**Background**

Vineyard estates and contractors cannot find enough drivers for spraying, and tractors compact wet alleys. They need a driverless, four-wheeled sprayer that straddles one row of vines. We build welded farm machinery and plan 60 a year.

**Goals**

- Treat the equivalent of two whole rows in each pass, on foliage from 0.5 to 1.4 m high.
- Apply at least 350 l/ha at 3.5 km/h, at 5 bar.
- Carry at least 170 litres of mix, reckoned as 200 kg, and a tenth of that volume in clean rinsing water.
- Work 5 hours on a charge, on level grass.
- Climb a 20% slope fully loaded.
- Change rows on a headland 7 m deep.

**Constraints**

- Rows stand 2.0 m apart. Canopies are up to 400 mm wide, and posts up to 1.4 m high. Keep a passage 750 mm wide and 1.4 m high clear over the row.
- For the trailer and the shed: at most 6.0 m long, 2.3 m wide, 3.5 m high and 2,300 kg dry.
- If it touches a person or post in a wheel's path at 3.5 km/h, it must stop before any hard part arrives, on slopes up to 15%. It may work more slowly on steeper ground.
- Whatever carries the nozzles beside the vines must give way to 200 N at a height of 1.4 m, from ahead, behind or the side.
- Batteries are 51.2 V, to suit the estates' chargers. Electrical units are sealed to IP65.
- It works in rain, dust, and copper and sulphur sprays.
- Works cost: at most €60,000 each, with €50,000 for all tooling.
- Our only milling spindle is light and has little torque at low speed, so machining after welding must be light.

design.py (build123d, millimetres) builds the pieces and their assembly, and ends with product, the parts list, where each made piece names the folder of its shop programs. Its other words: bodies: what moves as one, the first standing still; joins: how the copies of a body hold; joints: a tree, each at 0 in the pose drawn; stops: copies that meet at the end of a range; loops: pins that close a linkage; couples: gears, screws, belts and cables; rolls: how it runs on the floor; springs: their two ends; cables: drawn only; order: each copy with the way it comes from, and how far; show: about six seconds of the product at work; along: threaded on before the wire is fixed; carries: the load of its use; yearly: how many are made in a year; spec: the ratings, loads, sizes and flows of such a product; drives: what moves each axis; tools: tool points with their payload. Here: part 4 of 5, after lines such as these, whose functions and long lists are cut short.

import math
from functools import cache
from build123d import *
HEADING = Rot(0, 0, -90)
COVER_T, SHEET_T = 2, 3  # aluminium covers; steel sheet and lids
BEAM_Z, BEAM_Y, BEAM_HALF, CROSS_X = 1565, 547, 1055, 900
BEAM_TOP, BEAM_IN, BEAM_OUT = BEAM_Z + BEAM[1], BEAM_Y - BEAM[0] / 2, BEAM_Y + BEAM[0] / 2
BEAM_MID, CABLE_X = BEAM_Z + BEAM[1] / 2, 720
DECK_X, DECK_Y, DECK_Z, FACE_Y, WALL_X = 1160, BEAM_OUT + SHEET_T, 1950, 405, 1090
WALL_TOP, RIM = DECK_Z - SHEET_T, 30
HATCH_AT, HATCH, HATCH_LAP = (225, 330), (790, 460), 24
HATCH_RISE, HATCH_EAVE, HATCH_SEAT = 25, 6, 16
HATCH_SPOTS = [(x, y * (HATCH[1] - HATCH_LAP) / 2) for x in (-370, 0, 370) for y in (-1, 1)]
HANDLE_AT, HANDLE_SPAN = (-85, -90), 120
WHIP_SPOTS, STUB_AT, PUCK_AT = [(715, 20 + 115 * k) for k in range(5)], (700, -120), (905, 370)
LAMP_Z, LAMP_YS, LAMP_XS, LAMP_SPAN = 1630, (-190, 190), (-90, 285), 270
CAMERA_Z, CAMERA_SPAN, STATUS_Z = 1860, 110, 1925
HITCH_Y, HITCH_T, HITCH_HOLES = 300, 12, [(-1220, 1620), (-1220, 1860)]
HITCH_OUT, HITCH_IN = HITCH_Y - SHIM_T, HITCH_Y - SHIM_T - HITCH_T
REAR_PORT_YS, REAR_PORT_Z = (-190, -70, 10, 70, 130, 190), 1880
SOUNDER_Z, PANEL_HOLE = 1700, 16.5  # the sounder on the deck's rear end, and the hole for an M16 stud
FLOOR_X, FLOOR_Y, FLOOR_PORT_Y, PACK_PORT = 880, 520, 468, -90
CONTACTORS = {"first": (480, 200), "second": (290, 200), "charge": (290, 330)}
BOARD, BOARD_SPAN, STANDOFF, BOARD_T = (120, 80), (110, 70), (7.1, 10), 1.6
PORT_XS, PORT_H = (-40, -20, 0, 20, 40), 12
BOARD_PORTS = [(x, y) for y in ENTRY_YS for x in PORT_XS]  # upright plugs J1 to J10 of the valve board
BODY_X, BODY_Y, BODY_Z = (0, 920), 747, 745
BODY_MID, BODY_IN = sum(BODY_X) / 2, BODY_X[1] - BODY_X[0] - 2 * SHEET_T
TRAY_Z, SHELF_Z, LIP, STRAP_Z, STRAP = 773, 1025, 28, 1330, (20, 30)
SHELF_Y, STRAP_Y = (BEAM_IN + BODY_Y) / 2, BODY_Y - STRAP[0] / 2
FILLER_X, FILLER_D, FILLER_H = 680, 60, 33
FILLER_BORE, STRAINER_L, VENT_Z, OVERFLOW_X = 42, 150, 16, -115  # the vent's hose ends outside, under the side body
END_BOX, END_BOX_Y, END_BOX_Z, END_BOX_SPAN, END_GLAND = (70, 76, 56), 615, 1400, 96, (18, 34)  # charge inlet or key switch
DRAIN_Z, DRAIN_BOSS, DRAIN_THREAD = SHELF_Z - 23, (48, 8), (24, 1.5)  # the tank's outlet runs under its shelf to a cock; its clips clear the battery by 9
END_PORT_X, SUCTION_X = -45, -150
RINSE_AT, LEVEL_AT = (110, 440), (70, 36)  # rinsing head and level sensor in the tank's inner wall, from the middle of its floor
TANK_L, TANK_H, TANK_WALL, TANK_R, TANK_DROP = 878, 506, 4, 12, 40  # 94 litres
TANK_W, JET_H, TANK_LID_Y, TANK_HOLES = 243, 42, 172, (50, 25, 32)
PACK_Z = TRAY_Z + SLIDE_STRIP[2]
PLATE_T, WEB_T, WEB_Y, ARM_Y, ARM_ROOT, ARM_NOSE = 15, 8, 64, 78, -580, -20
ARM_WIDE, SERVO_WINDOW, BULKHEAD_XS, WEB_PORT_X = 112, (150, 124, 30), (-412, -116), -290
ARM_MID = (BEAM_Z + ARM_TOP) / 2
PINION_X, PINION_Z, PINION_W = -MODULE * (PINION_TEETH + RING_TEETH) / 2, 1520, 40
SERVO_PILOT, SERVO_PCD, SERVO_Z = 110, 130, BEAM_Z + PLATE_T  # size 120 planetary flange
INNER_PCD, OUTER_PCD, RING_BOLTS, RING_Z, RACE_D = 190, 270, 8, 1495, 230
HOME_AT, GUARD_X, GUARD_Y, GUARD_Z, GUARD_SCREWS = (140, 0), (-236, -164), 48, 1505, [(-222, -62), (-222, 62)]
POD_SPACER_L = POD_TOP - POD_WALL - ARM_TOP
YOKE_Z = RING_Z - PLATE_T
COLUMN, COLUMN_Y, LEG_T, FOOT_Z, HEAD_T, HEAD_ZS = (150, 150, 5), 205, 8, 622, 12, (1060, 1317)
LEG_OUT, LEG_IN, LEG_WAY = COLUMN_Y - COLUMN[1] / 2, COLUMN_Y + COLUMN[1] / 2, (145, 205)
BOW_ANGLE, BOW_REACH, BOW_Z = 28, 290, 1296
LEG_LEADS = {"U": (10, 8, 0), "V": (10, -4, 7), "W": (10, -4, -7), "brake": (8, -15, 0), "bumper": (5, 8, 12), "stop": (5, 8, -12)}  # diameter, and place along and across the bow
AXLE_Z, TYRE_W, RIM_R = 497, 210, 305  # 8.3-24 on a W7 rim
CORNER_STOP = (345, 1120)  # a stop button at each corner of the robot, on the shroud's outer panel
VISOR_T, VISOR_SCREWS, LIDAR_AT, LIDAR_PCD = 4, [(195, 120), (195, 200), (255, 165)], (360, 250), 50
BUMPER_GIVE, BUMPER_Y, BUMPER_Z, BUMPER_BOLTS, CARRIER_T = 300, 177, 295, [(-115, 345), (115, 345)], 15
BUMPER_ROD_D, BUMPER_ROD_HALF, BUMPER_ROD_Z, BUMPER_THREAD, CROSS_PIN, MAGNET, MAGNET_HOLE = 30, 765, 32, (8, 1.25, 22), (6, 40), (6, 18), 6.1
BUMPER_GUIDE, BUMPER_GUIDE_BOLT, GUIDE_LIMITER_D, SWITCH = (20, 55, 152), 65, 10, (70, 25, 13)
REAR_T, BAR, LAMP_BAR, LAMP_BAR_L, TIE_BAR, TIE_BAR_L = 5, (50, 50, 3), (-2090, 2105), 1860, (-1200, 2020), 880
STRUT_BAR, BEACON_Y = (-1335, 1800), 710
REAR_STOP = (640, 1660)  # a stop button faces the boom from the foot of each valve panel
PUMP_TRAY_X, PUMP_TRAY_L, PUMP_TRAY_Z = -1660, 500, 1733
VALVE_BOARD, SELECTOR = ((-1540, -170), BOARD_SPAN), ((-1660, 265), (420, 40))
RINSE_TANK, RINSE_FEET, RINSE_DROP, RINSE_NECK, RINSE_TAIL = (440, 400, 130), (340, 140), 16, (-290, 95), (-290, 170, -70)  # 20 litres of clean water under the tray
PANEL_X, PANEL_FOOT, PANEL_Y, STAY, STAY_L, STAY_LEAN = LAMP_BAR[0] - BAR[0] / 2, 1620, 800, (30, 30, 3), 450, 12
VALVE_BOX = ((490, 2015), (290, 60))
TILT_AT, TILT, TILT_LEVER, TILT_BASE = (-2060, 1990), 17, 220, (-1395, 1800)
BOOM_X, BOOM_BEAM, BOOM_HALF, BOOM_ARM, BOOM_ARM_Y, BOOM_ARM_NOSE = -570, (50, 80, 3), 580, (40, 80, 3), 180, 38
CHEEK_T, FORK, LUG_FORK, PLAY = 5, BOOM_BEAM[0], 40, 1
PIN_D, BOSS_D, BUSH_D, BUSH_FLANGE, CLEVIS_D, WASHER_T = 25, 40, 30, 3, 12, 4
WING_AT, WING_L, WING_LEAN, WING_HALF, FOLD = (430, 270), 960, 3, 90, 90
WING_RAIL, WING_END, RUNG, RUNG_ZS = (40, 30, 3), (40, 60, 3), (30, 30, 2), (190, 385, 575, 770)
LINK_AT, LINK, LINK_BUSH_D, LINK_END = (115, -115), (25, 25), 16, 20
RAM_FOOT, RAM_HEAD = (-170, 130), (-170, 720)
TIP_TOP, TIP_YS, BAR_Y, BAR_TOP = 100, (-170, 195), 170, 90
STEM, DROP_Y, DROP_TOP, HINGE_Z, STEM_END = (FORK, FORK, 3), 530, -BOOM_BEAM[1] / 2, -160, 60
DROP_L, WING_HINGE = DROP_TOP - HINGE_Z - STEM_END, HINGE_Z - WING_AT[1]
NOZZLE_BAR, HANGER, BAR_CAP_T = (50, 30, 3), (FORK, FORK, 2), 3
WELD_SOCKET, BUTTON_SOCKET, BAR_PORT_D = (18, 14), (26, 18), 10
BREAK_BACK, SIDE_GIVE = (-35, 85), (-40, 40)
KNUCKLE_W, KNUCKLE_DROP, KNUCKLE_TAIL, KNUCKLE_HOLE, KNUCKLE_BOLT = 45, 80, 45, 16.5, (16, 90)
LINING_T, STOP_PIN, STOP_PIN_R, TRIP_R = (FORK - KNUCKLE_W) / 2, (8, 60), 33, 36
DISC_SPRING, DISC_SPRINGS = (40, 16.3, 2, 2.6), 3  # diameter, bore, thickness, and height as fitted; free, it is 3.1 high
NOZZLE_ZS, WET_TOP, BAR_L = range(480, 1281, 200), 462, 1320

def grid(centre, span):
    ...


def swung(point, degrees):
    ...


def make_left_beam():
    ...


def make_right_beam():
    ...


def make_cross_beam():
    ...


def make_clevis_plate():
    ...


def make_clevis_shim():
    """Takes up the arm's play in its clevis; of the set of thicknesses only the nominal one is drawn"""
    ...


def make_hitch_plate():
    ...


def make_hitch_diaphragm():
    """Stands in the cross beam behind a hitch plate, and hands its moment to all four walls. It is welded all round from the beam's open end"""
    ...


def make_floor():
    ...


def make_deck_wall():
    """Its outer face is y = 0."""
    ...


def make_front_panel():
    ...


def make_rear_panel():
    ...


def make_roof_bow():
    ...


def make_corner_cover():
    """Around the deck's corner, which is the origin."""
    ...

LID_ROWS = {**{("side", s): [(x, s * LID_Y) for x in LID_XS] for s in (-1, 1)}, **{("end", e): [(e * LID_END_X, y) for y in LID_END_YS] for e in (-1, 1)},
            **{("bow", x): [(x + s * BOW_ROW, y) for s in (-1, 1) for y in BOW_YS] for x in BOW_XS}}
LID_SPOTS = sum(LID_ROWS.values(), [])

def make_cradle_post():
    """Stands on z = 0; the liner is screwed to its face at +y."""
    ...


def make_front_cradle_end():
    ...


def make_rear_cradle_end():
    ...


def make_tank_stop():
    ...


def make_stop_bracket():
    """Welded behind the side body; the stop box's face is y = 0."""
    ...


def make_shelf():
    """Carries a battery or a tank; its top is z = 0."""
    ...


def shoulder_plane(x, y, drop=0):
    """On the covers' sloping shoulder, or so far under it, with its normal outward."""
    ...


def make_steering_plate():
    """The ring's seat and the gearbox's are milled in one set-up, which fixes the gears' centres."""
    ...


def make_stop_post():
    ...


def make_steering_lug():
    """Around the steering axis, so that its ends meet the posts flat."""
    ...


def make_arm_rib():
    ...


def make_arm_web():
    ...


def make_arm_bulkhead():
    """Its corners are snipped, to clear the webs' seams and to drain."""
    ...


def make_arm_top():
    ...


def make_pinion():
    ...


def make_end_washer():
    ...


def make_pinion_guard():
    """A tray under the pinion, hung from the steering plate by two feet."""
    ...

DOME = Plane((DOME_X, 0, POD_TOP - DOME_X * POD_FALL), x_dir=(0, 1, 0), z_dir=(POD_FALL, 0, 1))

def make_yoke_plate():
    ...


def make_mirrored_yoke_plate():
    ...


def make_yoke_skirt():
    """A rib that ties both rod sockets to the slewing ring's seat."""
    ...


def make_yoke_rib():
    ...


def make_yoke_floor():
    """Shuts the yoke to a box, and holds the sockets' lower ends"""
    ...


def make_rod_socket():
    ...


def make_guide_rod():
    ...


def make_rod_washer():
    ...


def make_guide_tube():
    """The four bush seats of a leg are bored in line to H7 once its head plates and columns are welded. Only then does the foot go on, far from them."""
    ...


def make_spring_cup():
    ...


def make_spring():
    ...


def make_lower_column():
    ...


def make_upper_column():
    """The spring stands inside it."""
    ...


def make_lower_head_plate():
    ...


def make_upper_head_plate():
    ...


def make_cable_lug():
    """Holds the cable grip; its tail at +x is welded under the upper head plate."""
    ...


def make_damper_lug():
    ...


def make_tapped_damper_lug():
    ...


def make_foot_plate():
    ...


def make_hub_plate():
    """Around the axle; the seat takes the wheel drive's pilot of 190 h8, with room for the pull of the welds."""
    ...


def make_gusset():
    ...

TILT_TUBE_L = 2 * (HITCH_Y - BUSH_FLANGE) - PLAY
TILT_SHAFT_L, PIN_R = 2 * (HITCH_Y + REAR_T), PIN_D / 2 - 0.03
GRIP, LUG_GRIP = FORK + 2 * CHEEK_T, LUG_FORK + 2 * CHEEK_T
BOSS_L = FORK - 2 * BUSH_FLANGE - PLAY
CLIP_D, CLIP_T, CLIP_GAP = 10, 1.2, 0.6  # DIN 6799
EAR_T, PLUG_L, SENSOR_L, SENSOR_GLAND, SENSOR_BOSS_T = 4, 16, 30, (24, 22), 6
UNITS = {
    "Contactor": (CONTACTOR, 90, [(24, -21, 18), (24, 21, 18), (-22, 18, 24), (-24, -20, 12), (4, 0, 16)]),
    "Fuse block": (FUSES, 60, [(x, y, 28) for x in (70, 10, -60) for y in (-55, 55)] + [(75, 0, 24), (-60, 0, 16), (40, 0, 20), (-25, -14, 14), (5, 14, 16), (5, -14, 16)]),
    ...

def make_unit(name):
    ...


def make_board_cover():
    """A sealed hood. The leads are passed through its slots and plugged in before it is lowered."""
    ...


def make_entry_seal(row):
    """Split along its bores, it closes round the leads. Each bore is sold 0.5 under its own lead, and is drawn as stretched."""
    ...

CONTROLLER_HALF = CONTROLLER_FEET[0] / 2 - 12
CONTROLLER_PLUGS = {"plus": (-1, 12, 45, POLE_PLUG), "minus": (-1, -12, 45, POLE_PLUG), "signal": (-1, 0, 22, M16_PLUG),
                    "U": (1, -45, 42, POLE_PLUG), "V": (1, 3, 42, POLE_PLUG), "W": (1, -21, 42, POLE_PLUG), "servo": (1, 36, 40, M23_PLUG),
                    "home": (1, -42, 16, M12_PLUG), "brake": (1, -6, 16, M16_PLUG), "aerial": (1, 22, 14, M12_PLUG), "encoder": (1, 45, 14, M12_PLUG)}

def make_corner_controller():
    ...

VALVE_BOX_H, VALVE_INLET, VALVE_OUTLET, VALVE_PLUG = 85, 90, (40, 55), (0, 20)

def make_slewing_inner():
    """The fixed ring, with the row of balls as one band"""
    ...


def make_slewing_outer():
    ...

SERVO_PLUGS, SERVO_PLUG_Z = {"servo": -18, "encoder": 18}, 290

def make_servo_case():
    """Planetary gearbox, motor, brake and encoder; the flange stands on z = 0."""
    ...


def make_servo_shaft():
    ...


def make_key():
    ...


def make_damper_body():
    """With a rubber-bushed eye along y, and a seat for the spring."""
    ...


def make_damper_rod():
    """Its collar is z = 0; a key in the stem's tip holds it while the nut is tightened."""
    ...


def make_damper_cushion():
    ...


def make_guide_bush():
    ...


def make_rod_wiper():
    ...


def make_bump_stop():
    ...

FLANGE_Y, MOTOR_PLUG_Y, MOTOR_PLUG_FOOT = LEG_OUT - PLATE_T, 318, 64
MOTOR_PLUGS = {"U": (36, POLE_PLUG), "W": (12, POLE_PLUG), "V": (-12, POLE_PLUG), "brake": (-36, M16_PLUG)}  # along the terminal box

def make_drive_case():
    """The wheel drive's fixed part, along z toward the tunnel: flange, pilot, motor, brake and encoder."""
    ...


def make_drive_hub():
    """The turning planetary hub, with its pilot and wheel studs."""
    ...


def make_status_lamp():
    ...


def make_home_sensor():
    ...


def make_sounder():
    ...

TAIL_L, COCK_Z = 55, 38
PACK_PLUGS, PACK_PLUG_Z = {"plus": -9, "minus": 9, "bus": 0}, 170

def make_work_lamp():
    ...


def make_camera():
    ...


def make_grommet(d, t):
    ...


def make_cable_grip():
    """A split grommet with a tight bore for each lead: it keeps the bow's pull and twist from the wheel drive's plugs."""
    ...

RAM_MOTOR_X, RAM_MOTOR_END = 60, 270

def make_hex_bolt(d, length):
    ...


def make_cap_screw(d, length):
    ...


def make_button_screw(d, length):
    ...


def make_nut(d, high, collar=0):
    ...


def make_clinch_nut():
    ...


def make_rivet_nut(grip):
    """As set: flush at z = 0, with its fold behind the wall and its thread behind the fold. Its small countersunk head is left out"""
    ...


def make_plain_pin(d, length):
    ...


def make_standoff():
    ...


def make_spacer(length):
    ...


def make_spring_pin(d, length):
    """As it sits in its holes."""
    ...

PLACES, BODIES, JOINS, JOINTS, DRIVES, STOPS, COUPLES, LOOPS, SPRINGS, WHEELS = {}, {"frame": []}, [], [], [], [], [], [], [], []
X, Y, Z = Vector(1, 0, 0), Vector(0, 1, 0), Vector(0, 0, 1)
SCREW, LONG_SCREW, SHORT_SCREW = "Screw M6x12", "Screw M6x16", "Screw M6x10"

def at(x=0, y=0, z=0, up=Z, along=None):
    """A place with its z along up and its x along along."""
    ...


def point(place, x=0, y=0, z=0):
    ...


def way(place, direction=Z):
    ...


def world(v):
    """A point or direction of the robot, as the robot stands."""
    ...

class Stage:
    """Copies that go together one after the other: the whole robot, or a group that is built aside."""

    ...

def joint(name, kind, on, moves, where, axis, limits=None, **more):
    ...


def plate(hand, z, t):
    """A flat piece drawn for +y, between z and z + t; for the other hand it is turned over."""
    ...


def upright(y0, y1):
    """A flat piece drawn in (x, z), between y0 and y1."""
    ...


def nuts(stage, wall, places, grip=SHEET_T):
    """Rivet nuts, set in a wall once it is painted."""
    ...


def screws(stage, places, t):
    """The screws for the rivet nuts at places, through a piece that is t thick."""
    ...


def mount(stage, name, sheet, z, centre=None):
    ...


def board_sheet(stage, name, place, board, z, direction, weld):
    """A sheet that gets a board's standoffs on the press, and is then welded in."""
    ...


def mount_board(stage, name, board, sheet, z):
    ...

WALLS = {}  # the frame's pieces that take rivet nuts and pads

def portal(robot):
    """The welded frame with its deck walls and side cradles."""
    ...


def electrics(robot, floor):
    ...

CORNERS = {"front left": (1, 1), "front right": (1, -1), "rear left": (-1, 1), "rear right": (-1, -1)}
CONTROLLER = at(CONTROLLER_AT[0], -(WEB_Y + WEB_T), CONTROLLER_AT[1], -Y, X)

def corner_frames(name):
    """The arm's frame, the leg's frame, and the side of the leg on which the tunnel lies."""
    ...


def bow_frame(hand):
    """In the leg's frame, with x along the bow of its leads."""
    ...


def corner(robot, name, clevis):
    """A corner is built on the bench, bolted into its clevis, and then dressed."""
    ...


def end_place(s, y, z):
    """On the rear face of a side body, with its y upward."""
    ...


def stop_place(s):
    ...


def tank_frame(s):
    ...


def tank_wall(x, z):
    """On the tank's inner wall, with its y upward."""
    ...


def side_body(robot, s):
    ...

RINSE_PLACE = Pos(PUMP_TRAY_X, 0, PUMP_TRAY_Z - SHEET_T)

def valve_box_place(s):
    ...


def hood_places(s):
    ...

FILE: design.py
def rear_module(robot):
    stage = Stage("rear module")
    side = lambda s: upright(s * HITCH_Y, s * (HITCH_Y + REAR_T))
    across = lambda x, z: at(x, 0, z, -Y, X)
    left = stage.put("Rear side", side(1))
    strut = stage.put("Strut bar", across(*STRUT_BAR), -Y, weld=[left])
    tray = board_sheet(stage, "Pump tray", Pos(PUMP_TRAY_X, 0, PUMP_TRAY_Z), VALVE_BOARD, PUMP_TRAY_Z, -Y, [left])
    sides = {1: left, -1: stage.put("Rear side", side(-1), -Y, weld=[strut, tray])}
    for s in (1, -1):
        stage.put("Strut lug", Pos(TILT_BASE[0], 0, TILT_BASE[1]) * upright(s * LUG_FORK / 2, s * (LUG_FORK / 2 + CHEEK_T)), -X, weld=[strut])
    bars = [stage.put(name, across(*spot), Z, weld=sides.values()) for name, spot in (("Tie bar", TIE_BAR), ("Lamp bar", LAMP_BAR))]
    panels = {}
    for s in (1, -1):
        panels[s] = stage.put("Valve panel", at(PANEL_X - SHEET_T * (s > 0), 0, 0, X * s, Y * s), -X, weld=[bars[1], sides[s]])
        lean = math.radians(STAY_LEAN)
        stage.put("Panel stay", at(PANEL_X + STAY[1] / 2, s * PANEL_Y, LAMP_BAR[1] - BAR[1] / 2, Y * s * math.sin(lean) + Z * math.cos(lean), Y * s * math.cos(lean) - Z * math.sin(lean)), X, weld=[panels[s], bars[1]])
    beacons = [Pos(LAMP_BAR[0], s * BEACON_Y, LAMP_BAR[1] + BAR[1] / 2) for s in (1, -1)]
    buttons = [at(PANEL_X - SHEET_T, s * REAR_STOP[0], REAR_STOP[1], -X) for s in panels]
    stage.each("Button socket", beacons, weld=[bars[1]])
    for place, panel in zip(buttons, panels.values()):
        stage.each("Button socket", [place], weld=[panel])
    for s in (1, -1):
        nuts(stage, panels[s], [valve_box_place(s) * Pos(x, y, 0) for x, y in grid((0, 0), VALVE_BOX[1])])
        nuts(stage, sides[s], hood_places(s), REAR_T)
    for bar, spot, length in zip(bars, (TIE_BAR, LAMP_BAR), (TIE_BAR_L, LAMP_BAR_L)):
        for s in (1, -1):
            stage.each("Bar plug", [at(spot[0], s * length / 2, spot[1], Y * s)], 30, press=[bar])
    stage.each("Stop button", [place * Pos(0, 0, BUTTON_SOCKET[1]) for place in buttons])
    stage.each("Grommet 14x3", [place * at(0, 0, -SHEET_T, -Z) for place in buttons], 20)
    stage.each("Beacon", [place * Pos(0, 0, BUTTON_SOCKET[1]) for place in beacons])
    stage.each("Grommet 14x3", [place * at(0, 0, -BAR[1], -Z) for place in beacons], 20)
    stage.put("Rinse tank", RINSE_PLACE, -Z, 200)
    stage.each(SCREW, [Pos(x, y, PUMP_TRAY_Z) for x, y in grid((PUMP_TRAY_X, 0), RINSE_FEET)])
    for name in ("Tank selector", "Filter", "Pump", "Regulator"):
        mount(stage, name, tray, PUMP_TRAY_Z)
    mount_board(stage, "Valve board", VALVE_BOARD, tray, PUMP_TRAY_Z)
    robot.take(stage, -X)
    for s in (1, -1):
        robot.put("Hitch shim", upright(s * HITCH_OUT, s * HITCH_Y), -Z, 320)
        robot.each("Bolt M20x50", [at(x, s * (HITCH_Y + REAR_T), z, Y * s) for x, z in HITCH_HOLES])
        robot.each("Lock nut M20", [at(x, s * HITCH_IN, z, Y * -s) for x, z in HITCH_HOLES])


CARRIER = Pos(TILT_AT[0], 0, TILT_AT[1]) * Rot(0, -TILT, 0)
TIP_AT = swung((0, WING_L), -WING_LEAN)
WINGS = {"left": 1, "right": -1}


def wing_frame(s):
    """At the wing's pivot, in the carrier's frame: x outward, y up, z along the pins."""
    return at(BOOM_X, s * WING_AT[0], WING_AT[1], X * s, Y * s)


def clevis_pin_in(stage, name, place, grip, body):
    """A pin along the z of place, through a fork that is centred there, and its clip."""
    pin, = stage.each(name, [place * Pos(0, 0, -grip / 2)], grip + 10, body, sign=-1)
    stage.put("Circlip", place * Pos(0, 0, grip / 2 + CLIP_GAP), -Vector(way(place, X)), 20, body)
    return pin


def wing_pin_in(stage, place, body):
    stage.each("Wing pin", [place * Pos(0, 0, -GRIP / 2)], 70, body, sign=-1)
    stage.each("End washer", [place * Pos(0, 0, GRIP / 2)], 20, body)
    stage.each("Bolt M10x20", [place * Pos(0, 0, GRIP / 2 + WASHER_T)], body=body)


def ram(stage, name, head, foot, pin, motor_side, on, to, direction):
    """A screw actuator between two pins, which are points of the stage's frame."""
    along, case_body, rod_body = (Vector(foot) - Vector(head)).normalized(), name + " case", name + " rod"
    side = (motor_side - along * motor_side.dot(along)).normalized()
    case, rod = at(*head, along, side), at(*foot, along, side)
    parts = [stage.copy("Actuator", case, case_body), stage.copy("Actuator rod", rod, rod_body)]
    stage.step([*parts, stage.copy("Actuator motor", case, case_body)], direction)
    clevis_pin_in(stage, "Short clevis pin", at(*head, pin, -side), LUG_GRIP, on)
    clevis_pin_in(stage, "Long clevis pin", at(*foot, pin, -side), GRIP, to)
    joint(case_body, "hinge", on, case_body, point(stage.frame, *head), way(stage.frame, pin), [-10, 10])
    joint(name, "slide", case_body, rod_body, point(stage.frame, *foot), way(stage.frame, along), [0, 300])
    LOOPS.append({"between": [rod_body, to], "at": world(point(stage.frame, *foot)), "axis": world(way(stage.frame, pin))})
    return parts, stage.frame * case


FLOWS = []


def hinge_fork(stage, name, place, direction=None, weld=()):
    """A stem with the lugs of its break-back hinge, which lies at place."""
    tube = stage.put(name, place * Pos(0, 0, STEM_END), direction, weld=weld)
    return tube, lug_pair(stage, "Hinge lug", place, tube)


def lug_pair(stage, name, place, tube):
    return [stage.put(name, place * upright(e * FORK / 2, e * GRIP / 2), Vector(way(place, Y * e)), 30, weld=[tube]) for e in (1, -1)]


SIDE_HINGE = at(0, 0, -KNUCKLE_DROP, -Z, Y)  # the lower hinge, placed as the upper one is at the origin: its y, the bolt, points forward


def hinge_bolt_in(stage, hinge, nut_side, switch_side, body):
    """The bolt and the springs that press a hinge's linings, and its switch."""
    face, high = hinge * at(0, nut_side * GRIP / 2, 0, Y * nut_side), DISC_SPRING[3]
    stage.each("Knuckle bolt", [face * at(0, 0, -GRIP, -Z)], KNUCKLE_BOLT[1] + 5, body)
    for k in range(DISC_SPRINGS):
        stage.put("Disc spring", face * plate((-1) ** k, k * high, high), Vector(way(face)), 40, body)
    stage.each("Lock nut M16", [face * Pos(0, 0, DISC_SPRINGS * high)], 40, body)
    stage.each("Bar switch", [switch_place(hinge, switch_side)], 20, body)


def switch_place(hinge, side):
    return hinge * at(0, side * GRIP / 2, TRIP_R, Y * side)


def nozzle_bar(host, name, s, hand, lugs, frame, after):
    """A tube with its fittings and its knuckle, hung in the lugs of host; the nozzles point to hand, and nut and switch to the side of s."""
    stage, knuckle, home = Stage(name + " bar", name + " bar", frame), Stage(name + " knuckle", name + " knuckle", frame), host.frame
    tube = stage.put(name.capitalize() + " tube", Location())
    lid = stage.put("Bar lid", Pos(0, 0, -WET_TOP), Z, weld=[tube])
    hanger = stage.put("Bar hanger", Location(), Z, weld=[lid])
    bar_lugs = lug_pair(stage, "Bar lug", SIDE_HINGE, hanger)
    cap = stage.put("Bar cap", Pos(0, 0, -BAR_L), -Z, weld=[tube])
    nozzles, tails = [at(0, hand * NOZZLE_BAR[1] / 2, -z, Y * hand) for z in NOZZLE_ZS], [at(-NOZZLE_BAR[0] / 2, 0, -NOZZLE_ZS[0], -X)]
    ports = (("Nozzle", nozzles, tube), ("Hose tail", tails, tube), ("Flush plug", [at(0, 0, -BAR_L, -Z)], cap))
    for _, places, wall in ports:
        stage.each("Weld socket", places, weld=[wall])
    for fitting, places, _ in ports:
        stage.each(fitting, [place * Pos(0, 0, WELD_SOCKET[1]) for place in places])
    mouth = lambda place: point(HEADING * frame * place, z=WELD_SOCKET[1] + 27)
    FLOWS.append({"of": "water", "bar": 5, "in": mouth(tails[0]), "out": mouth(nozzles[-1]), "bore": 2})

    block = knuckle.put("Knuckle", Location())
    for title, hinge, side, fork, on, moves, limits in ((name + " break-back", Location(), s, lugs, host.body, knuckle.body, BREAK_BACK),
                                                        (name + " side give", SIDE_HINGE, -1, bar_lugs, knuckle.body, stage.body, SIDE_GIVE)):
        pin, = knuckle.each("Stop pin", [hinge * at(0, -STOP_PIN[1] / 2, -STOP_PIN_R, Y, Z)], 70, press=[block])
        knuckle.each("Switch magnet", [hinge * at(0, side * (KNUCKLE_W / 2 - MAGNET[1]), TRIP_R, Y * side)], glue=[block])
        linings = [knuckle.put("Friction lining", hinge * at(0, e * KNUCKLE_W / 2, 0, Y * e), Vector(way(hinge, Y * e)), 20, glue=[block]) for e in (1, -1)]
        joint(title, "hinge", on, moves, point(frame * hinge), way(frame * hinge, Y), list(limits), after=after, holds_by=[linings[0], fork[0]])
        STOPS.extend({"joint": title, "at": angle, "between": [pin, fork[0]]} for angle in limits)
    stage.take(knuckle, Z, 100)
    hinge_bolt_in(stage, SIDE_HINGE, 1, -1, stage.body)
    host.frame = frame
    host.take(stage, -X, 150)
    hinge_bolt_in(host, Location(), s, s, host.body)
    host.frame = home


def drop_bar_place(s):
    return Pos(BOOM_X, s * DROP_Y, HINGE_Z)


def wing_bar_place(s):
    return Pos(BOOM_X, s * (WING_AT[0] + TIP_AT[0] + BAR_Y), WING_AT[1] + TIP_AT[1] + WING_HINGE)


RAMS = {}


def boom(robot):
    stage, forks = Stage("carrier", "carrier", CARRIER), (-FORK / 2 - CHEEK_T, FORK / 2)
    tube = stage.put("Tilt tube", at(0, -TILT_TUBE_L / 2, 0, Y))
    for s in (1, -1):
        stage.put("Tilt lever", upright(s * FORK / 2, s * (FORK / 2 + CHEEK_T)), Y * s, 320, weld=[tube])
    arms = [stage.put("Boom arm", at(0, s * BOOM_ARM_Y, 0, -X, -Y), Y * s, 200, weld=[tube]) for s in (1, -1)]
    beam = stage.put("Boom beam", at(BOOM_X, 0, 0, -Y, X), -X, weld=arms)
    lugs = {s: hinge_fork(stage, "Drop arm", drop_bar_place(s), -Z, [beam])[1] for s in (1, -1)}
    for s in (1, -1):
        for z in forks:
            stage.put("Boom cheek", wing_frame(s) * Pos(0, 0, z), X * s * math.copysign(1, z), weld=[beam])
    for s in (1, -1):
        stage.put("Pivot bush", at(0, s * TILT_TUBE_L / 2, 0, Y * -s), Y * s, 30, press=[tube])
    robot.take(stage, -X)
    robot.each("Tilt shaft", [at(TILT_AT[0], -TILT_SHAFT_L / 2, TILT_AT[1], Y)], TILT_SHAFT_L + 20)
    for s in (1, -1):
        robot.each("End washer", [at(TILT_AT[0], s * TILT_SHAFT_L / 2, TILT_AT[1], Y * s)], 20)
        robot.each("Bolt M10x20", [at(TILT_AT[0], s * (TILT_SHAFT_L / 2 + WASHER_T), TILT_AT[1], Y * s)], 30)
        robot.each("Valve box", [valve_box_place(s)])
        robot.each(LONG_SCREW, [valve_box_place(s) * Pos(x, y, EAR_T) for x, y in grid((0, 0), VALVE_BOX[1])], 150)
    joint("boom tilt", "hinge", "frame", "carrier", point(CARRIER), [0, 1, 0], [0, TILT])
    parts, RAMS["tilt"] = ram(robot, "tilt actuator", (TILT_BASE[0], 0, TILT_BASE[1]), point(CARRIER, z=-TILT_LEVER), Y, Z, "frame", "carrier", Z)
    # 6.8 kN and 15 mm/s on a lever of 0.21 m
    DRIVES.append({"joint": "boom tilt", "by": parts, "rated": 1400, "peak": 1400, "speed": 4, "brake": True})

    for name, s in WINGS.items():
        frame, lean, wing_body, tip_body, link_body = CARRIER * wing_frame(s), Rot(0, 0, -WING_LEAN), name + " wing", name + " tip", name + " link"
        robot.body, at_work = "carrier", {"boom tilt": TILT, name + " fold": FOLD - WING_LEAN}
        nozzle_bar(robot, name + " drop", s, -s, lugs[s], CARRIER * drop_bar_place(s), at_work)

        wing, rail_x = Stage(wing_body, wing_body, frame * lean), WING_HALF - WING_RAIL[1] / 2
        inner = wing.put("Wing rail", at(-rail_x, WING_L / 2, 0, Y, Z))
        rungs = [wing.put("Wing rung", at(0, y, 0, X, -Z), X, weld=[inner]) for y in RUNG_ZS]
        outer = wing.put("Wing rail", at(rail_x, WING_L / 2, 0, Y, -Z), X, weld=rungs)
        bosses = []
        for y, e in ((0, -1), (WING_L, 1)):
            end = wing.put("Wing end", at(0, y, 0, X, -Z), Y * e, weld=[inner, outer])
            bosses.append((y, wing.put("Wing boss", Pos(0, y, -BOSS_L / 2), Z, 60, weld=[end])))
        for z in (-LUG_FORK / 2 - CHEEK_T, LUG_FORK / 2):
            wing.put("Wing lug", Pos(*RAM_HEAD, z), Z * math.copysign(1, z), weld=[inner])
        for y, boss in bosses:
            for e in (1, -1):
                wing.put("Pivot bush", at(0, y, e * BOSS_L / 2, Z * -e), Z * e, 30, press=[boss])
        robot.frame = frame
        robot.take(wing, Y)
        wing_pin_in(robot, Location(), "carrier")

        link = Stage(link_body, link_body, frame * Pos(*LINK_AT) * lean)
        rod = link.put("Parallel link", at(0, 0, 0, Y, Z))
        for e in (1, -1):
            link.each("Link bush", [at(0, y, e * LINK[0] / 2, Z * -e) for y in (0, WING_L)], 20, sign=-1, press=[rod])
        robot.take(link, X)
        clevis_pin_in(robot, "Long clevis pin", Pos(*LINK_AT), GRIP, "carrier")

        tip = Stage(tip_body, tip_body, frame * Pos(*TIP_AT))
        upper, tip_lugs = hinge_fork(tip, "Wing stem", tip.frame.inverse() * CARRIER * wing_bar_place(s))
        cheeks = [tip.put("Tip cheek", Pos(0, 0, z), Z * math.copysign(1, z), weld=[upper]) for z in forks]
        tip.put("Tip cap", at(0, TIP_TOP, 0, Y, Z), Y, weld=cheeks)
        nozzle_bar(tip, name + " wing", s, s, tip_lugs, CARRIER * wing_bar_place(s), at_work)
        robot.take(tip, X)
        wing_pin_in(robot, Pos(*TIP_AT), tip_body)
        clevis_pin_in(robot, "Long clevis pin", Pos(*TIP_AT) * Pos(*LINK_AT), GRIP, tip_body)

        axis = way(frame, -Z)
        joint(name + " fold", "hinge", "carrier", wing_body, point(frame), axis, [0, FOLD - WING_LEAN])
        joint(name + " bar swing", "hinge", wing_body, tip_body, point(frame, *TIP_AT), axis, [WING_LEAN - FOLD, 0])
        joint(link_body, "hinge", "carrier", link_body, point(frame, *LINK_AT), axis, [0, FOLD - WING_LEAN])
        LOOPS.append({"between": [link_body, tip_body], "at": world(point(frame * Pos(*TIP_AT), *LINK_AT)), "axis": world(axis)})
        parts, RAMS[name] = ram(robot, name + " actuator", (*swung(RAM_HEAD, -WING_LEAN), 0), (*RAM_FOOT, 0), Z, -X, wing_body, "carrier", -X)
        # 6.8 kN and 15 mm/s on a lever of 0.135 to 0.21 m
        DRIVES.append({"joint": name + " fold", "by": parts, "rated": 900, "peak": 900, "speed": 4, "brake": True})
    robot.frame, robot.body = Location(), "frame"
    robot.put("Hood", Location(), Z, 200)
    for s in (1, -1):
        screws(robot, hood_places(s), COVER_T)


def lids(robot):
    main, front, top = Stage("main lid"), Stage("front lid"), lambda spots, z=DECK_Z: [Pos(x, y, z) for x, y in spots]
    under = lambda spots: [at(x, y, WALL_TOP, -Z) for x, y in spots]
    hatch = [(HATCH_AT[0] + x, HATCH_AT[1] + y) for x, y in HATCH_SPOTS]
    sheet = main.put("Main lid", Pos(0, 0, WALL_TOP))
    main.each("Clinch nut", under(hatch), 10, press=[sheet])
    main.each("Whip aerial", top(WHIP_SPOTS))
    main.each("Stub aerial", top([STUB_AT]))
    main.each("Nut M12x1", under(WHIP_SPOTS + [STUB_AT]), 20)
    main.each("Handle", [at(*HANDLE_AT, DECK_Z, Z, Y)])
    main.each(LONG_SCREW, under([(HANDLE_AT[0], HANDLE_AT[1] + s * HANDLE_SPAN / 2) for s in (-1, 1)]))
    front.put("Front lid", Pos(0, 0, WALL_TOP))
    front.each("Puck aerial", top([PUCK_AT]))
    front.each("Nut M12x1", under([PUCK_AT]), 20)
    for wall, spots in LID_ROWS.items():
        nuts(robot, WALLS[wall], top(spots, WALL_TOP))
    robot.take(main, Z, 40)
    robot.take(front, Z, 40)
    screws(robot, top(LID_SPOTS, WALL_TOP), SHEET_T)
    robot.each("Hatch spacer", top(hatch))
    robot.put("Hatch seal", Pos(*HATCH_AT, DECK_Z), Z, glue=[sheet])
    robot.put("Hatch", Pos(*HATCH_AT, DECK_Z), Z)
    robot.each(SHORT_SCREW, top(hatch, DECK_Z + HATCH_RISE + SHEET_T))


ROBOT = Stage("robot")
deck_floor, clevis_plates = portal(ROBOT)
electrics(ROBOT, deck_floor)
for corner_name in CORNERS:
    corner(ROBOT, corner_name, clevis_plates)
for side_sign in (1, -1):
    side_body(ROBOT, side_sign)
lids(ROBOT)
rear_module(ROBOT)
boom(ROBOT)


# ---------------------------------------------------------------- cables and hoses
# Each fixed run is strapped down every 200 and beside each grommet, and each hose has a clip on both tails; ties and clips are left out
CABLES, HERE, RED = [], Location(), "#b02018 rubber"


def lay(d, *runs, finish="black rubber"):
    """Each run is (body, frame, corners) and is tied to that body, with round bends; between two runs the cable hangs free."""
    through = []
    for body, frame, corners in runs:
        corners, place = [Vector(c) for c in corners], HEADING * frame
        legs = [b - a for a, b in zip(corners, corners[1:])]
        halves = [0] + [math.tan(math.radians(a.get_angle(b)) / 2) for a, b in zip(legs, legs[1:])] + [0]
        room = [leg.length / max(a + b, 1e-6) for leg, a, b in zip(legs, halves, halves[1:])]
        backs = [0] + [half * min(5 * d, a, b) for half, a, b in zip(halves[1:], room, room[1:])] + [0]
        for corner, leg, first, last in zip(corners, legs, backs, backs[1:]):
            for s in [first] + [leg.length - last] * (leg.length - last - first > 2):
                through.append([body, point(place, *(corner + leg.normalized() * s)), way(place, leg.normalized())])
    CABLES.append({"d": d, "finish": finish, "through": through})


def fixed(*corners):
    return "frame", HERE, corners


def plug(name, k, centre=None):
    site, height, plugs = UNITS[name]
    x, y = centre or site[0]
    return Vector(x + plugs[k][0], y + plugs[k][1], (PUMP_TRAY_Z if x < -DECK_X else BEAM_Z) + height + PLUG_L)


FREE_PLUGS = {name: iter(range(len(UNITS[name][2]))) for name in ("Safety controller", "Computer")}


def safety():
    return plug("Safety controller", next(FREE_PLUGS["Safety controller"]))


def computer():
    return plug("Computer", next(FREE_PLUGS["Computer"]))


def port(number):
    (x, y), (i, j) = VALVE_BOARD[0], BOARD_PORTS[number - 1]
    return Vector(x + i, y + j, PUMP_TRAY_Z - SHEET_T + STANDOFF[1] + BOARD_T + PORT_H)


def rise(spot, z):
    """From a plug straight up to z."""
    return [spot, Vector(spot.X, spot.Y, z)]


def fall(spot, z):
    return rise(spot, z)[::-1]


def bridge(d, a, b, z, **more):
    lay(d, fixed(*rise(a, z), *fall(b, z)), **more)


def deck_cables():
    contactor = lambda name, k: plug("Contactor", k, CONTACTORS[name])
    gland = lambda place, i=0, j=0: Vector(point(place, END_GLAND[0] + i, END_BOX[1] / 2 + PLUG_L, END_GLAND[1] + j))
    for k, s in enumerate((-1, 1)):
        x, y = BODY_MID + s * PACK_PORT, s * FLOOR_PORT_Y
        start = lambda lead, off: Vector(x + PACK_PLUGS[lead], y + s * off, PACK_Z + PACK_PLUG_Z)
        bridge(16, start("minus", 5), plug("Fuse block", 2 + k), 1800)
        bridge(16, start("plus", 5), contactor("first", k), 1780, finish=RED)
        bridge(7, start("bus", -9), safety(), 1820)

        # From the rear of the side body up through the floor
        up = lambda i, j, z, end: [*rise(Vector(END_PORT_X + i, y + s * j, 1520), z), *fall(end, z)]
        box, sensor = end_place(s, END_BOX_Y, END_BOX_Z), tank_frame(s) * tank_wall(*LEVEL_AT) * Pos(0, 0, SENSOR_BOSS_T)
        leads = ([(10, 0, 6, contactor("charge", 0)), (10, 0, -6, plug("Fuse block", 11)), (5, 9, 0, safety())] if s > 0
                 else [(6, 0, 6, plug("Logic converter", 3)), (5, 0, -6, safety())])
        for d, i, j, end in leads:
            lay(d, fixed(*rise(gland(box, i, j), 1500), *up(-j, -i, 1835, end)))
        lay(5, fixed(*rise(gland(stop_place(s)), 1200), (-8, s * 735, 1240), (-8, s * 520, 1280), *up(8, 13, 1705, safety())))
        lay(5, fixed(*rise(Vector(point(sensor, 0, *SENSOR_GLAND)), 1380), *rise(Vector(BODY_MID + s * 10, y - s * 12, 1480), 1720), *fall(computer(), 1720)))
        for lamp in LAMP_XS:
            lay(6, fixed((lamp, s * BEAM_OUT, LAMP_Z), (lamp, s * 420, LAMP_Z), (lamp, s * 420, 1690), *fall(safety(), 1690)))
    for d, y, z, end in [(6, y, LAMP_Z, safety()) for y in LAMP_YS] + [(7, 0, CAMERA_Z, computer())]:
        lay(d, fixed((DECK_X, y, z), (1060, y, z), (1000, y, 1810), *fall(end, 1810)))
    lay(5, fixed((DECK_X - 14, 0, STATUS_Z), (1080, 0, STATUS_Z), (1000, -30, 1830), *fall(safety(), 1830)))
    lay(5, fixed((16 - DECK_X, 0, SOUNDER_Z), *rise(Vector(-1080, 0, SOUNDER_Z), 1800), *fall(safety(), 1800)))
    for spot, end in [(STUB_AT, plug("Stop receiver", 0))] + [(spot, plug("Radio unit", k)) for k, spot in enumerate([*WHIP_SPOTS, PUCK_AT])]:
        lay(5, fixed((*spot, DECK_Z - 14), (*spot, 1880), *fall(end, 1700)))
    bridge(22, contactor("first", 2), contactor("second", 0), 1750, finish=RED)
    bridge(22, contactor("second", 2), plug("Fuse block", 6), 1750, finish=RED)
    bridge(16, contactor("first", 4), plug("Fuse block", 8), 1815, finish=RED)
    bridge(10, contactor("charge", 2), plug("Fuse block", 10), 1715, finish=RED)
    for name in CONTACTORS:
        bridge(6, contactor(name, 3), safety(), 1855)
    bridge(12, plug("Fuse block", 7), plug("Converter", 0), 1715)
    bridge(8, plug("Fuse block", 9), plug("Logic converter", 0), 1695)
    bridge(8, plug("Logic converter", 1), computer(), 1700)
    bridge(8, plug("Logic converter", 2), safety(), 1720)
    bridge(7, computer(), plug("Radio unit", 6), 1845)
    bridge(7, computer(), safety(), 1700)
    bridge(6, plug("Stop receiver", 1), safety(), 1710)


def corner_cables(name):
    arm_frame, frame, hand = corner_frames(name)
    (e, s), yoke, leg, bow = CORNERS[name], name + " yoke", name + " leg", bow_frame(hand)
    local = lambda *p: Vector(point(arm_frame.inverse(), *p))
    in_leg = lambda corners: [(x, hand * y, z) for x, y, z in corners]
    in_bow = lambda corners: [point(bow, *corner) for corner in in_leg(corners)]
    in_arm = lambda *corners: ("frame", arm_frame, corners)

    def socket(kind):
        end, y, z, (_, length) = CONTROLLER_PLUGS[kind]
        return Vector(point(CONTROLLER, end * (CONTROLLER_HALF + length), y, z))

    def from_deck(source, level, i, k, side):
        """Through the beam and the arm's bulkhead, and out through the web on that side."""
        x, z = e * (CABLE_X + i), BEAM_MID + k
        deck = [local(*p) for p in (*rise(source, level), (x, s * 260, level), (x, s * 420, z), (x, s * (648 - i), z))]
        return deck + [(x, y, ARM_MID + k) for x, y in ((ARM_ROOT, hand * i), (WEB_PORT_X, hand * i), (WEB_PORT_X, side * 110))]

    def round_nose(kind, x):
        start = socket(kind)
        return [start, (x, start.Y, start.Z), (x, 0, start.Z + 30)]

    fuse = plug("Fuse block", (s > 0) + 4 * (e < 0))
    for d, kind, source, level, k in ((11, "plus", fuse + Y * 6, 1748, 12), (10, "signal", safety(), 1735, 0), (11, "minus", fuse - Y * 6, 1722, -12)):
        end = socket(kind)
        lay(d, in_arm(*from_deck(source, level, -6 * hand, k, -1)[:-1], (WEB_PORT_X, end.Y, end.Z), end), finish=RED if kind == "plus" else "black rubber")
    for d, kind, x, z in ((13, "servo", 20, 1785), (7, "encoder", -15, 1770)):
        start = socket(kind)
        end = Vector(PINION_X + 52, SERVO_PLUGS[kind], SERVO_Z + SERVO_PLUG_Z)
        lay(d, in_arm(start, (x, start.Y, start.Z), (x, start.Y, z), (end.X, start.Y, z), *fall(end, z)))
    start = socket("home")
    lay(5, in_arm(start, (HOME_AT[0], start.Y, start.Z), (HOME_AT[0], -45, 1650), *fall(Vector(*HOME_AT, SERVO_Z + 30), 1650)))
    start = socket("aerial")
    lay(6, in_arm(start, (45, start.Y, start.Z), (45, -45, 1720), point(DOME.location, z=-55), point(DOME.location, z=-14)))

    # Down the hollow steering axis, then in a bow to the sprung leg. They are torsion-rated and lie loose from the web's nose to the leg's cable grip,
    # so that a turn twists 0.7 m; only the part in the ring's bore is drawn twisting
    def beside_arm(source, level, k):
        return [*from_deck(source, level, 7 * hand, k, 1), (85, 110, ARM_MID + k), (85, 10, ARM_MID + 55 + k)]

    def down_axis(head, i, j):
        bore = Vector(point(arm_frame.inverse() * frame * bow, i, hand * j))
        return in_arm(*head, *rise(bore + Z * Vector(head[-1]).Z, SERVO_Z + 10))

    def down_leg(kind):
        x, y = (a + b for a, b in zip(LEG_WAY, swung(LEG_LEADS[kind][1:], BOW_ANGLE)))
        return [(x, y, HEAD_ZS[0] + 65 - LEG_LEADS[kind][1]), (x, y, HEAD_ZS[0] - 80)]

    def to_motor(kind):
        (x, (_, length)), foot = MOTOR_PLUGS[kind], AXLE_Z + MOTOR_PLUG_FOOT
        return [*down_leg(kind), (120 - hand * x / 2, MOTOR_PLUG_Y, 800), *fall(Vector(-hand * x, MOTOR_PLUG_Y, foot + PLUG_L), foot + length + 65)]

    plate_y, switch_top, (stop_x, stop_z) = LEG_OUT + CARRIER_T + 6, BUMPER_Z - BUMPER_ROD_Z + SWITCH[1] / 2, CORNER_STOP
    ways = {kind: (round_nose(kind, x), to_motor(kind)) for kind, x in (("U", 120), ("W", 105), ("V", 90), ("brake", 75))}
    ways["bumper"] = beside_arm(safety(), 1780, 0), [*down_leg("bumper"), (170, 200, 520), (170, plate_y, 420), (170, plate_y, BUMPER_Z), (0, plate_y, BUMPER_Z), (0, plate_y, switch_top)]
    ways["stop"] = beside_arm(safety(), 1772, -7), [(stop_x, LEG_OUT + 80, stop_z + 40), (stop_x, LEG_OUT + 80, stop_z), (stop_x, LEG_OUT + 13, stop_z)]
    for kind, (d, i, j) in LEG_LEADS.items():
        (head, tail), turn = ways[kind], BOW_REACH + 62 + i
        lay(d, down_axis(head, i, j), (yoke, frame, in_bow([(i, j, RING_Z), (i, j, YOKE_Z)])),
            (leg, frame, in_bow([(BOW_REACH, j, BOW_Z + i), (turn, j, BOW_Z + i), (turn, j, BOW_Z - 125 - i)]) + in_leg(tail)))
    lidar = [(LIDAR_AT[0] - 20, 40, 1397), (LIDAR_AT[0], 160, RING_Z - 12), (LIDAR_AT[0], LIDAR_AT[1] - 38, RING_Z - 12)]
    lay(7, down_axis(beside_arm(computer(), 1790, 8), 1, -17), (yoke, frame, in_bow([(1, -17, RING_Z), (1, -17, 1397)]) + in_leg(lidar)))

def rear_cables():
    gate = lambda k, i=0, j=0: [(x, REAR_PORT_YS[k] + i, REAR_PORT_Z + j) for x in (-DECK_X + 130, -DECK_X - 70)]
    lay(12, fixed(*rise(plug("Converter", 1), REAR_PORT_Z), *gate(1, 8), *fall(port(5), REAR_PORT_Z)))
    lay(8, fixed(*rise(computer(), REAR_PORT_Z), *gate(1, -8), *fall(port(10), REAR_PORT_Z)))
    bridge(9, port(4), plug("Pump", 2), 2000)
    bridge(6, port(1), plug("Regulator", 3), 1880)
    bridge(6, port(9), plug("Tank selector", 6), 2020)
    bridge(25, plug("Tank selector", 2), plug("Filter", 0), 1930)
    bridge(25, plug("Filter", 1), plug("Pump", 0), 1960)
    bridge(19, plug("Regulator", 4), plug("Tank selector", 5), 1990)
    bridge(19, plug("Pump", 1), plug("Regulator", 0), 1930)
    bridge(19, Vector(point(RINSE_PLACE, *RINSE_TAIL)), plug("Tank selector", 9), 1920)
    lead = lambda *z: [(RAM_MOTOR_X, 0, RAM_MOTOR_END + v) for v in z]
    lay(8, ("tilt actuator case", RAMS["tilt"], lead(0, 10)), fixed((-1715, -85, 1870), (-1690, -125, 1870), *fall(port(6), 1870)))
    for k, (name, s) in enumerate(WINGS.items()):
        box, wing, tip = valve_box_place(s), CARRIER * wing_frame(s) * Rot(0, 0, -WING_LEAN), CARRIER * wing_frame(s) * Pos(*TIP_AT)
        behind = lambda corners: [(x, y, -s * back) for x, y, back in corners]
        boom_run = lambda corners: ("carrier", CARRIER, [(x, s * y, z) for x, y, z in corners])

        # Suction from the tank's floor through its cock, the return to its jet or its rinsing head, and pressure to the valve box
        cock, y = end_place(s, SHELF_Y, DRAIN_Z), s * FLOOR_PORT_Y
        to_selector = lambda hole, number, z, j=0: [(-750, s * 300, REAR_PORT_Z + j), *gate(hole, 0, j), (-1420, REAR_PORT_YS[hole], z), *fall(plug("Tank selector", number), z)]
        lay(25, fixed((BODY_MID - TAIL_L, s * SHELF_Y, DRAIN_Z), point(cock, z=-40)))
        vent = Vector(point(shoulder_plane(2 * BODY_MID - FILLER_X, BEAM_IN + TANK_LID_Y, TANK_DROP).location, -TAIL_L, 0, VENT_Z))
        lay(25, fixed((vent.X, s * vent.Y, vent.Z), *rise(Vector(OVERFLOW_X, s * vent.Y, vent.Z), BODY_Z - 30)))
        lay(25, fixed(*rise(Vector(point(cock, 0, TAIL_L + 10, COCK_Z)), 1170), *rise(Vector(SUCTION_X, y, 1400), REAR_PORT_Z), *to_selector(5 - k, k, 1990 + 30 * k)))
        lay(19, fixed(*rise(Vector(BODY_MID, y, SHELF_Z + JET_H + TAIL_L), REAR_PORT_Z - 25), (-80, y - s * 30, REAR_PORT_Z - 25), *to_selector(3 - k, 3 + k, 2050, -10)))
        lay(19, fixed(*rise(Vector(BODY_MID + s * RINSE_AT[0], y, SHELF_Z + RINSE_AT[1] + TAIL_L), REAR_PORT_Z + 10), (-80, y - s * 30, REAR_PORT_Z + 10), *to_selector(3 - k, 7 + k, 2080, 10)))
        inlet = Vector(point(box, -s * VALVE_INLET, 0, VALVE_BOX_H + PLUG_L))
        outlet = plug("Regulator", 1 + k)
        lay(19, fixed(*rise(outlet, 1965), (outlet.X, inlet.Y, 1965), inlet + X * 60, inlet))
        coil = Vector(point(box, *VALVE_PLUG, VALVE_BOX_H + PLUG_L))
        lay(6, fixed(coil, (-1870, coil.Y, coil.Z), (-1870, s * 240, coil.Z), *fall(port(2 + k), coil.Z)))
        to_safety = lambda n: [(-1400, REAR_PORT_YS[0] + 8 * s, 2062 + 7 * n), *gate(0, 8 * s, 7 * n - 10)[::-1], *fall(safety(), REAR_PORT_Z + 7 * n - 10)]
        beacon = Vector(LAMP_BAR[0], s * BEACON_Y, LAMP_BAR[1] + BAR[1] / 2 + BUTTON_SOCKET[1] - 16)
        lay(5, fixed(*rise(beacon, 2062), (-1850, s * 400, 2062), (-1850, s * 250, 2062), *to_safety(0)))
        stop = Vector(PANEL_X - SHEET_T - BUTTON_SOCKET[1] + 16, s * REAR_STOP[0], REAR_STOP[1])
        lay(5, fixed(stop, stop + X * 30, (PANEL_X + 10, s * 690, 2069), (-1858, s * 400, 2069), (-1858, s * 250, 2069), *to_safety(1)))

        # One section feeds the drop bar, the other the wing's bar
        def section(e):
            start = Vector(point(box, s * e * VALVE_OUTLET[0], -VALVE_BOX[1][1] / 2 - 10 - PLUG_L, VALVE_OUTLET[1]))
            y = start.Y + s * 30
            return fixed(*rise(start, 1880), (start.X, y, 1770), (PANEL_X - 30, y, 1770))

        def inlet_run(kind):
            """From a slack loop behind the knuckle down the hanger."""
            tail = Vector(-NOZZLE_BAR[0] / 2 - WELD_SOCKET[1] - 30, 0, -NOZZLE_ZS[0])
            return f"{name} {kind} bar", bars[kind], [(-130, 0, -150), (-37, 0, -235), (-37, 0, -310), tail + Vector(-65, 0, 95), tail - X * 65, tail]

        def switches(kind, on):
            """Loops the lower switch to the upper one's tee, and gives the start of their common lead."""
            upper, lower = (Vector(point(switch_place(*where), z=SENSOR_L)) for where in ((Location(), s), (SIDE_HINGE, -1)))
            lay(5, (f"{name} {kind} bar", bars[kind], [lower, lower - X * 25, lower + Vector(-45, s * 50, 0)]), (on, bars[kind], [upper + Vector(-40, s * 50, -30), upper + Y * s * 25, upper]))
            return [upper, upper + Y * s * 25, upper + Vector(0, s * 25, 45)]

        def along_arm(n):
            y = BOOM_ARM_Y + 14 * n - 35
            return boom_run([(BOOM_X - 32, WING_AT[0] - 40, 34 + 7 * n), (BOOM_X - 32, y, 34 + 7 * n), (-110, y, 48)]), fixed((-1950, s * 150, 2062 + 7 * n), (-1850, s * 150, 2062 + 7 * n), *to_safety(n))

        bars = {"drop": CARRIER * drop_bar_place(s), "wing": CARRIER * wing_bar_place(s)}
        lay(19, section(-1), boom_run([(-440, 470, -56), (BOOM_X - 30, 470, -56)]), inlet_run("drop"))
        lay(19, section(1), boom_run([(-420, 440, -85), (BOOM_X - 65, 440, -85), (BOOM_X - 65, WING_AT[0], 120)]),
            (name + " wing", wing, behind([(20, 170, 65), (60, 320, 32), (60, 600, 32), (-30, 780, 60)])),
            (name + " tip", tip, behind([(0, 0, 65), (80, 80, 75), (BAR_Y + 10, -10, 100), (BAR_Y, -180, 45), (BAR_Y, -280, 45)])), inlet_run("wing"))
        lay(5, ("carrier", bars["drop"], switches("drop", "carrier") + [(-40, s * 60, 150), (-40, s * -90, 200)]), *along_arm(2))
        lay(5, (name + " tip", bars["wing"], switches("wing", name + " tip") + [(-34, s * 22, 150), (-34, s * 22, 250)]),
            (name + " tip", tip, behind([(BAR_Y + 22, -100, 50), (BAR_Y + 22, 0, 50), (80, 80, 50), (0, 0, 48)])),
            (name + " wing", wing, behind([(-45, 780, 48), (45, 600, 26), (45, 320, 26), (5, 170, 48)])), boom_run([(BOOM_X - 40, WING_AT[0], 160), (BOOM_X - 40, WING_AT[0], 100)]), *along_arm(3))
        lay(8, (name + " actuator case", RAMS[name], lead(0, 10)), (name + " wing", wing, behind([(-222, 370, 20), (-225, 300, 45), (-320, 170, 48), (-290, 20, 48)])),
            boom_run([(BOOM_X - 48, BOOM_ARM_Y, 160), (BOOM_X - 48, BOOM_ARM_Y, 48), (-110, BOOM_ARM_Y, 48)]),
            fixed((-1950, s * 130, 2060), (-1880, s * 100, 2060), *fall(port(7 + k), 2060)))


deck_cables()
for corner_name in CORNERS:
    corner_cables(corner_name)
rear_cables()


if __name__ == "__main__":
    assembly = Compound(children=[
        *[place * make_left_beam() for place in PLACES["Left beam"]],  # Left beam
        *[place * make_cross_beam() for place in PLACES["Cross beam"]],  # Cross beam
        *[place * make_right_beam() for place in PLACES["Right beam"]],  # Right beam
        *[place * make_clevis_plate() for place in PLACES["Clevis plate"]],  # Clevis plate
        *[place * make_hitch_plate() for place in PLACES["Hitch plate"]],  # Hitch plate
        *[place * make_hitch_diaphragm() for place in PLACES["Hitch diaphragm"]],  # Hitch diaphragm
        *[place * make_floor() for place in PLACES["Floor"]],  # Floor
        *[place * make_standoff() for place in PLACES["Standoff"]],  # Standoff
        *[place * make_cradle_post() for place in PLACES["Cradle post"]],  # Cradle post
        *[place * make_shelf() for place in PLACES["Shelf"]],  # Shelf
        *[place * make_front_cradle_end() for place in PLACES["Front cradle end"]],  # Front cradle end
        *[place * make_rear_cradle_end() for place in PLACES["Rear cradle end"]],  # Rear cradle end
        *[place * make_clinch_nut() for place in PLACES["Clinch nut"]],  # Clinch nut
        *[place * make_tank_stop() for place in PLACES["Tank stop"]],  # Tank stop
        *[place * make_stop_bracket() for place in PLACES["Stop bracket"]],  # Stop bracket
        *[place * make_deck_wall() for place in PLACES["Deck wall"]],  # Deck wall
        *[place * make_roof_bow() for place in PLACES["Roof bow"]],  # Roof bow
        *[place * make_front_panel() for place in PLACES["Front panel"]],  # Front panel
        *[place * make_rear_panel() for place in PLACES["Rear panel"]],  # Rear panel
        *[place * make_rivet_nut(3) for place in PLACES["Rivet nut 3"]],  # Rivet nut 3
        *[place * make_unit("Contactor") for place in PLACES["Contactor"]],  # Contactor
        *[place * make_button_screw(6, 16) for place in PLACES["Screw M6x16"]],  # Screw M6x16
        *[place * make_unit("Fuse block") for place in PLACES["Fuse block"]],  # Fuse block
        *[place * make_unit("Converter") for place in PLACES["Converter"]],  # Converter
        *[place * make_unit("Logic converter") for place in PLACES["Logic converter"]],  # Logic converter
        *[place * make_unit("Computer") for place in PLACES["Computer"]],  # Computer
        *[place * make_unit("Safety controller") for place in PLACES["Safety controller"]],  # Safety controller
        *[place * make_unit("Radio unit") for place in PLACES["Radio unit"]],  # Radio unit
        *[place * make_unit("Stop receiver") for place in PLACES["Stop receiver"]],  # Stop receiver
        *[place * make_button_screw(4, 8) for place in PLACES["Screw M4x8"]],  # Screw M4x8
        *[place * make_board_cover() for place in PLACES["Board cover"]],  # Board cover
        *[place * make_entry_seal(0) for place in PLACES["Entry seal"]],  # Entry seal
        *[place * make_entry_seal(1) for place in PLACES["Second entry seal"]],  # Second entry seal
        *[place * make_grommet(50, 3) for place in PLACES["Grommet 50x3"]],  # Grommet 50x3
        *[place * make_grommet(50, 4) for place in PLACES["Grommet 50x4"]],  # Grommet 50x4
        *[place * make_grommet(14, 4) for place in PLACES["Grommet 14x4"]],  # Grommet 14x4
        *[place * make_rivet_nut(4) for place in PLACES["Rivet nut 4"]],  # Rivet nut 4
        *[place * make_work_lamp() for place in PLACES["Work lamp"]],  # Work lamp
        *[place * make_camera() for place in PLACES["Camera"]],  # Camera
        *[place * make_status_lamp() for place in PLACES["Status lamp"]],  # Status lamp
        *[place * make_sounder() for place in PLACES["Sounder"]],  # Sounder
        *[place * make_nut(16, 8) for place in PLACES["Nut M16x1"]],  # Nut M16x1
        *[place * make_nut(12, 6) for place in PLACES["Nut M12x1"]],  # Nut M12x1
        *[place * make_corner_cover() for place in PLACES["Corner cover"]],  # Corner cover
        *[place * make_steering_plate() for place in PLACES["Steering plate"]],  # Steering plate
        *[place * make_arm_web() for place in PLACES["Arm web"]],  # Arm web
        *[place * make_arm_top() for place in PLACES["Arm top"]],  # Arm top
        *[place * make_arm_bulkhead() for place in PLACES["Arm bulkhead"]],  # Arm bulkhead
        *[place * make_grommet(50, 8) for place in PLACES["Grommet 50x8"]],  # Grommet 50x8
        *[place * make_spacer(POD_SPACER_L) for place in PLACES["Pod spacer"]],  # Pod spacer
        *[place * make_arm_rib() for place in PLACES["Arm rib"]],  # Arm rib
        *[place * make_stop_post() for place in PLACES["Stop post"]],  # Stop post
        *[place * make_grommet(50, 15) for place in PLACES["Grommet 50x15"]],  # Grommet 50x15
        *[place * make_slewing_outer() for place in PLACES["Slewing outer ring"]],  # Slewing outer ring
        *[place * make_slewing_inner() for place in PLACES["Slewing inner ring"]],  # Slewing inner ring
        *[place * make_cap_screw(12, 35) for place in PLACES["Screw M12x35"]],  # Screw M12x35
        *[place * make_servo_case() for place in PLACES["Steering servo"]],  # Steering servo
        *[place * make_servo_shaft() for place in PLACES["Servo shaft"]],  # Servo shaft
        *[place * make_cap_screw(8, 25) for place in PLACES["Screw M8x25"]],  # Screw M8x25
        *[place * make_key() for place in PLACES["Key"]],  # Key
        *[place * make_pinion() for place in PLACES["Pinion"]],  # Pinion
        *[place * make_end_washer() for place in PLACES["End washer"]],  # End washer
        *[place * make_hex_bolt(10, 25) for place in PLACES["Bolt M10x25"]],  # Bolt M10x25
        *[place * make_pinion_guard() for place in PLACES["Pinion guard"]],  # Pinion guard
        *[place * make_button_screw(6, 12) for place in PLACES["Screw M6x12"]],  # Screw M6x12
        *[place * make_home_sensor() for place in PLACES["Home sensor"]],  # Home sensor
        *[place * make_corner_controller() for place in PLACES["Corner controller"]],  # Corner controller
        *[place * make_yoke_plate() for place in PLACES["Yoke plate"]],  # Yoke plate
        *[place * make_mirrored_yoke_plate() for place in PLACES["Mirrored yoke plate"]],  # Mirrored yoke plate
        *[place * make_steering_lug() for place in PLACES["Steering lug"]],  # Steering lug
        *[place * make_plain_pin(8, 20) for place in PLACES["Ring dowel"]],  # Ring dowel
        *[place * make_rod_socket() for place in PLACES["Rod socket"]],  # Rod socket
        *[place * make_yoke_skirt() for place in PLACES["Yoke skirt"]],  # Yoke skirt
        *[place * make_yoke_rib() for place in PLACES["Yoke rib"]],  # Yoke rib
        *[place * make_yoke_floor() for place in PLACES["Yoke floor"]],  # Yoke floor
        *[place * make_guide_rod() for place in PLACES["Guide rod"]],  # Guide rod
        *[place * make_hex_bolt(16, 40) for place in PLACES["Bolt M16x40"]],  # Bolt M16x40
        *[place * make_bump_stop() for place in PLACES["Bump stop"]],  # Bump stop
        *[place * make_lower_head_plate() for place in PLACES["Lower head plate"]],  # Lower head plate
        *[place * make_damper_lug() for place in PLACES["Damper lug"]],  # Damper lug
        *[place * make_tapped_damper_lug() for place in PLACES["Tapped damper lug"]],  # Tapped damper lug
        *[place * make_lower_column() for place in PLACES["Lower column"]],  # Lower column
        *[place * make_upper_column() for place in PLACES["Upper column"]],  # Upper column
        *[place * make_upper_head_plate() for place in PLACES["Upper head plate"]],  # Upper head plate
        *[place * make_guide_tube() for place in PLACES["Guide tube"]],  # Guide tube
        *[place * make_foot_plate() for place in PLACES["Foot plate"]],  # Foot plate
        *[place * make_hub_plate() for place in PLACES["Hub plate"]],  # Hub plate
        *[place * make_gusset() for place in PLACES["Gusset"]],  # Gusset
        *[place * make_guide_bush() for place in PLACES["Guide bush"]],  # Guide bush
        *[place * make_rod_wiper() for place in PLACES["Rod wiper"]],  # Rod wiper
        *[place * make_rivet_nut(5) for place in PLACES["Rivet nut 5"]],  # Rivet nut 5
        *[place * make_cable_grip() for place in PLACES["Cable grip"]],  # Cable grip
        *[place * make_cable_lug() for place in PLACES["Cable lug"]],  # Cable lug
        *[place * make_grommet(50, 12) for place in PLACES["Grommet 50x12"]],  # Grommet 50x12
        *[place * make_damper_body() for place in PLACES["Damper"]],  # Damper
        *[place * make_damper_rod() for place in PLACES["Damper rod"]],  # Damper rod
        *[place * make_spring() for place in PLACES["Spring"]],  # Spring
        *[place * make_spring_cup() for place in PLACES["Spring cup"]],  # Spring cup
        *[place * make_damper_cushion() for place in PLACES["Damper cushion"]],  # Damper cushion
        *[place * make_nut(10, 8.4, 3) for place in PLACES["Lock nut M10"]],  # Lock nut M10
        *[place * make_cap_screw(12, 55) for place in PLACES["Screw M12x55"]],  # Screw M12x55
        *[place * make_button_screw(8, 30) for place in PLACES["Screw M8x30"]],  # Screw M8x30
        *[place * make_drive_case() for place in PLACES["Wheel drive"]],  # Wheel drive
        *[place * make_drive_hub() for place in PLACES["Wheel hub"]],  # Wheel hub
        *[place * make_rod_washer() for place in PLACES["Rod washer"]],  # Rod washer
        *[place * make_hex_bolt(16, 30) for place in PLACES["Bolt M16x30"]],  # Bolt M16x30
        *[place * make_clevis_shim() for place in PLACES["Clevis shim"]],  # Clevis shim
        *[place * make_spring_pin(12, 28) for place in PLACES["Spring pin"]],  # Spring pin
        *[place * make_hex_bolt(14, 30) for place in PLACES["Bolt M14x30"]],  # Bolt M14x30
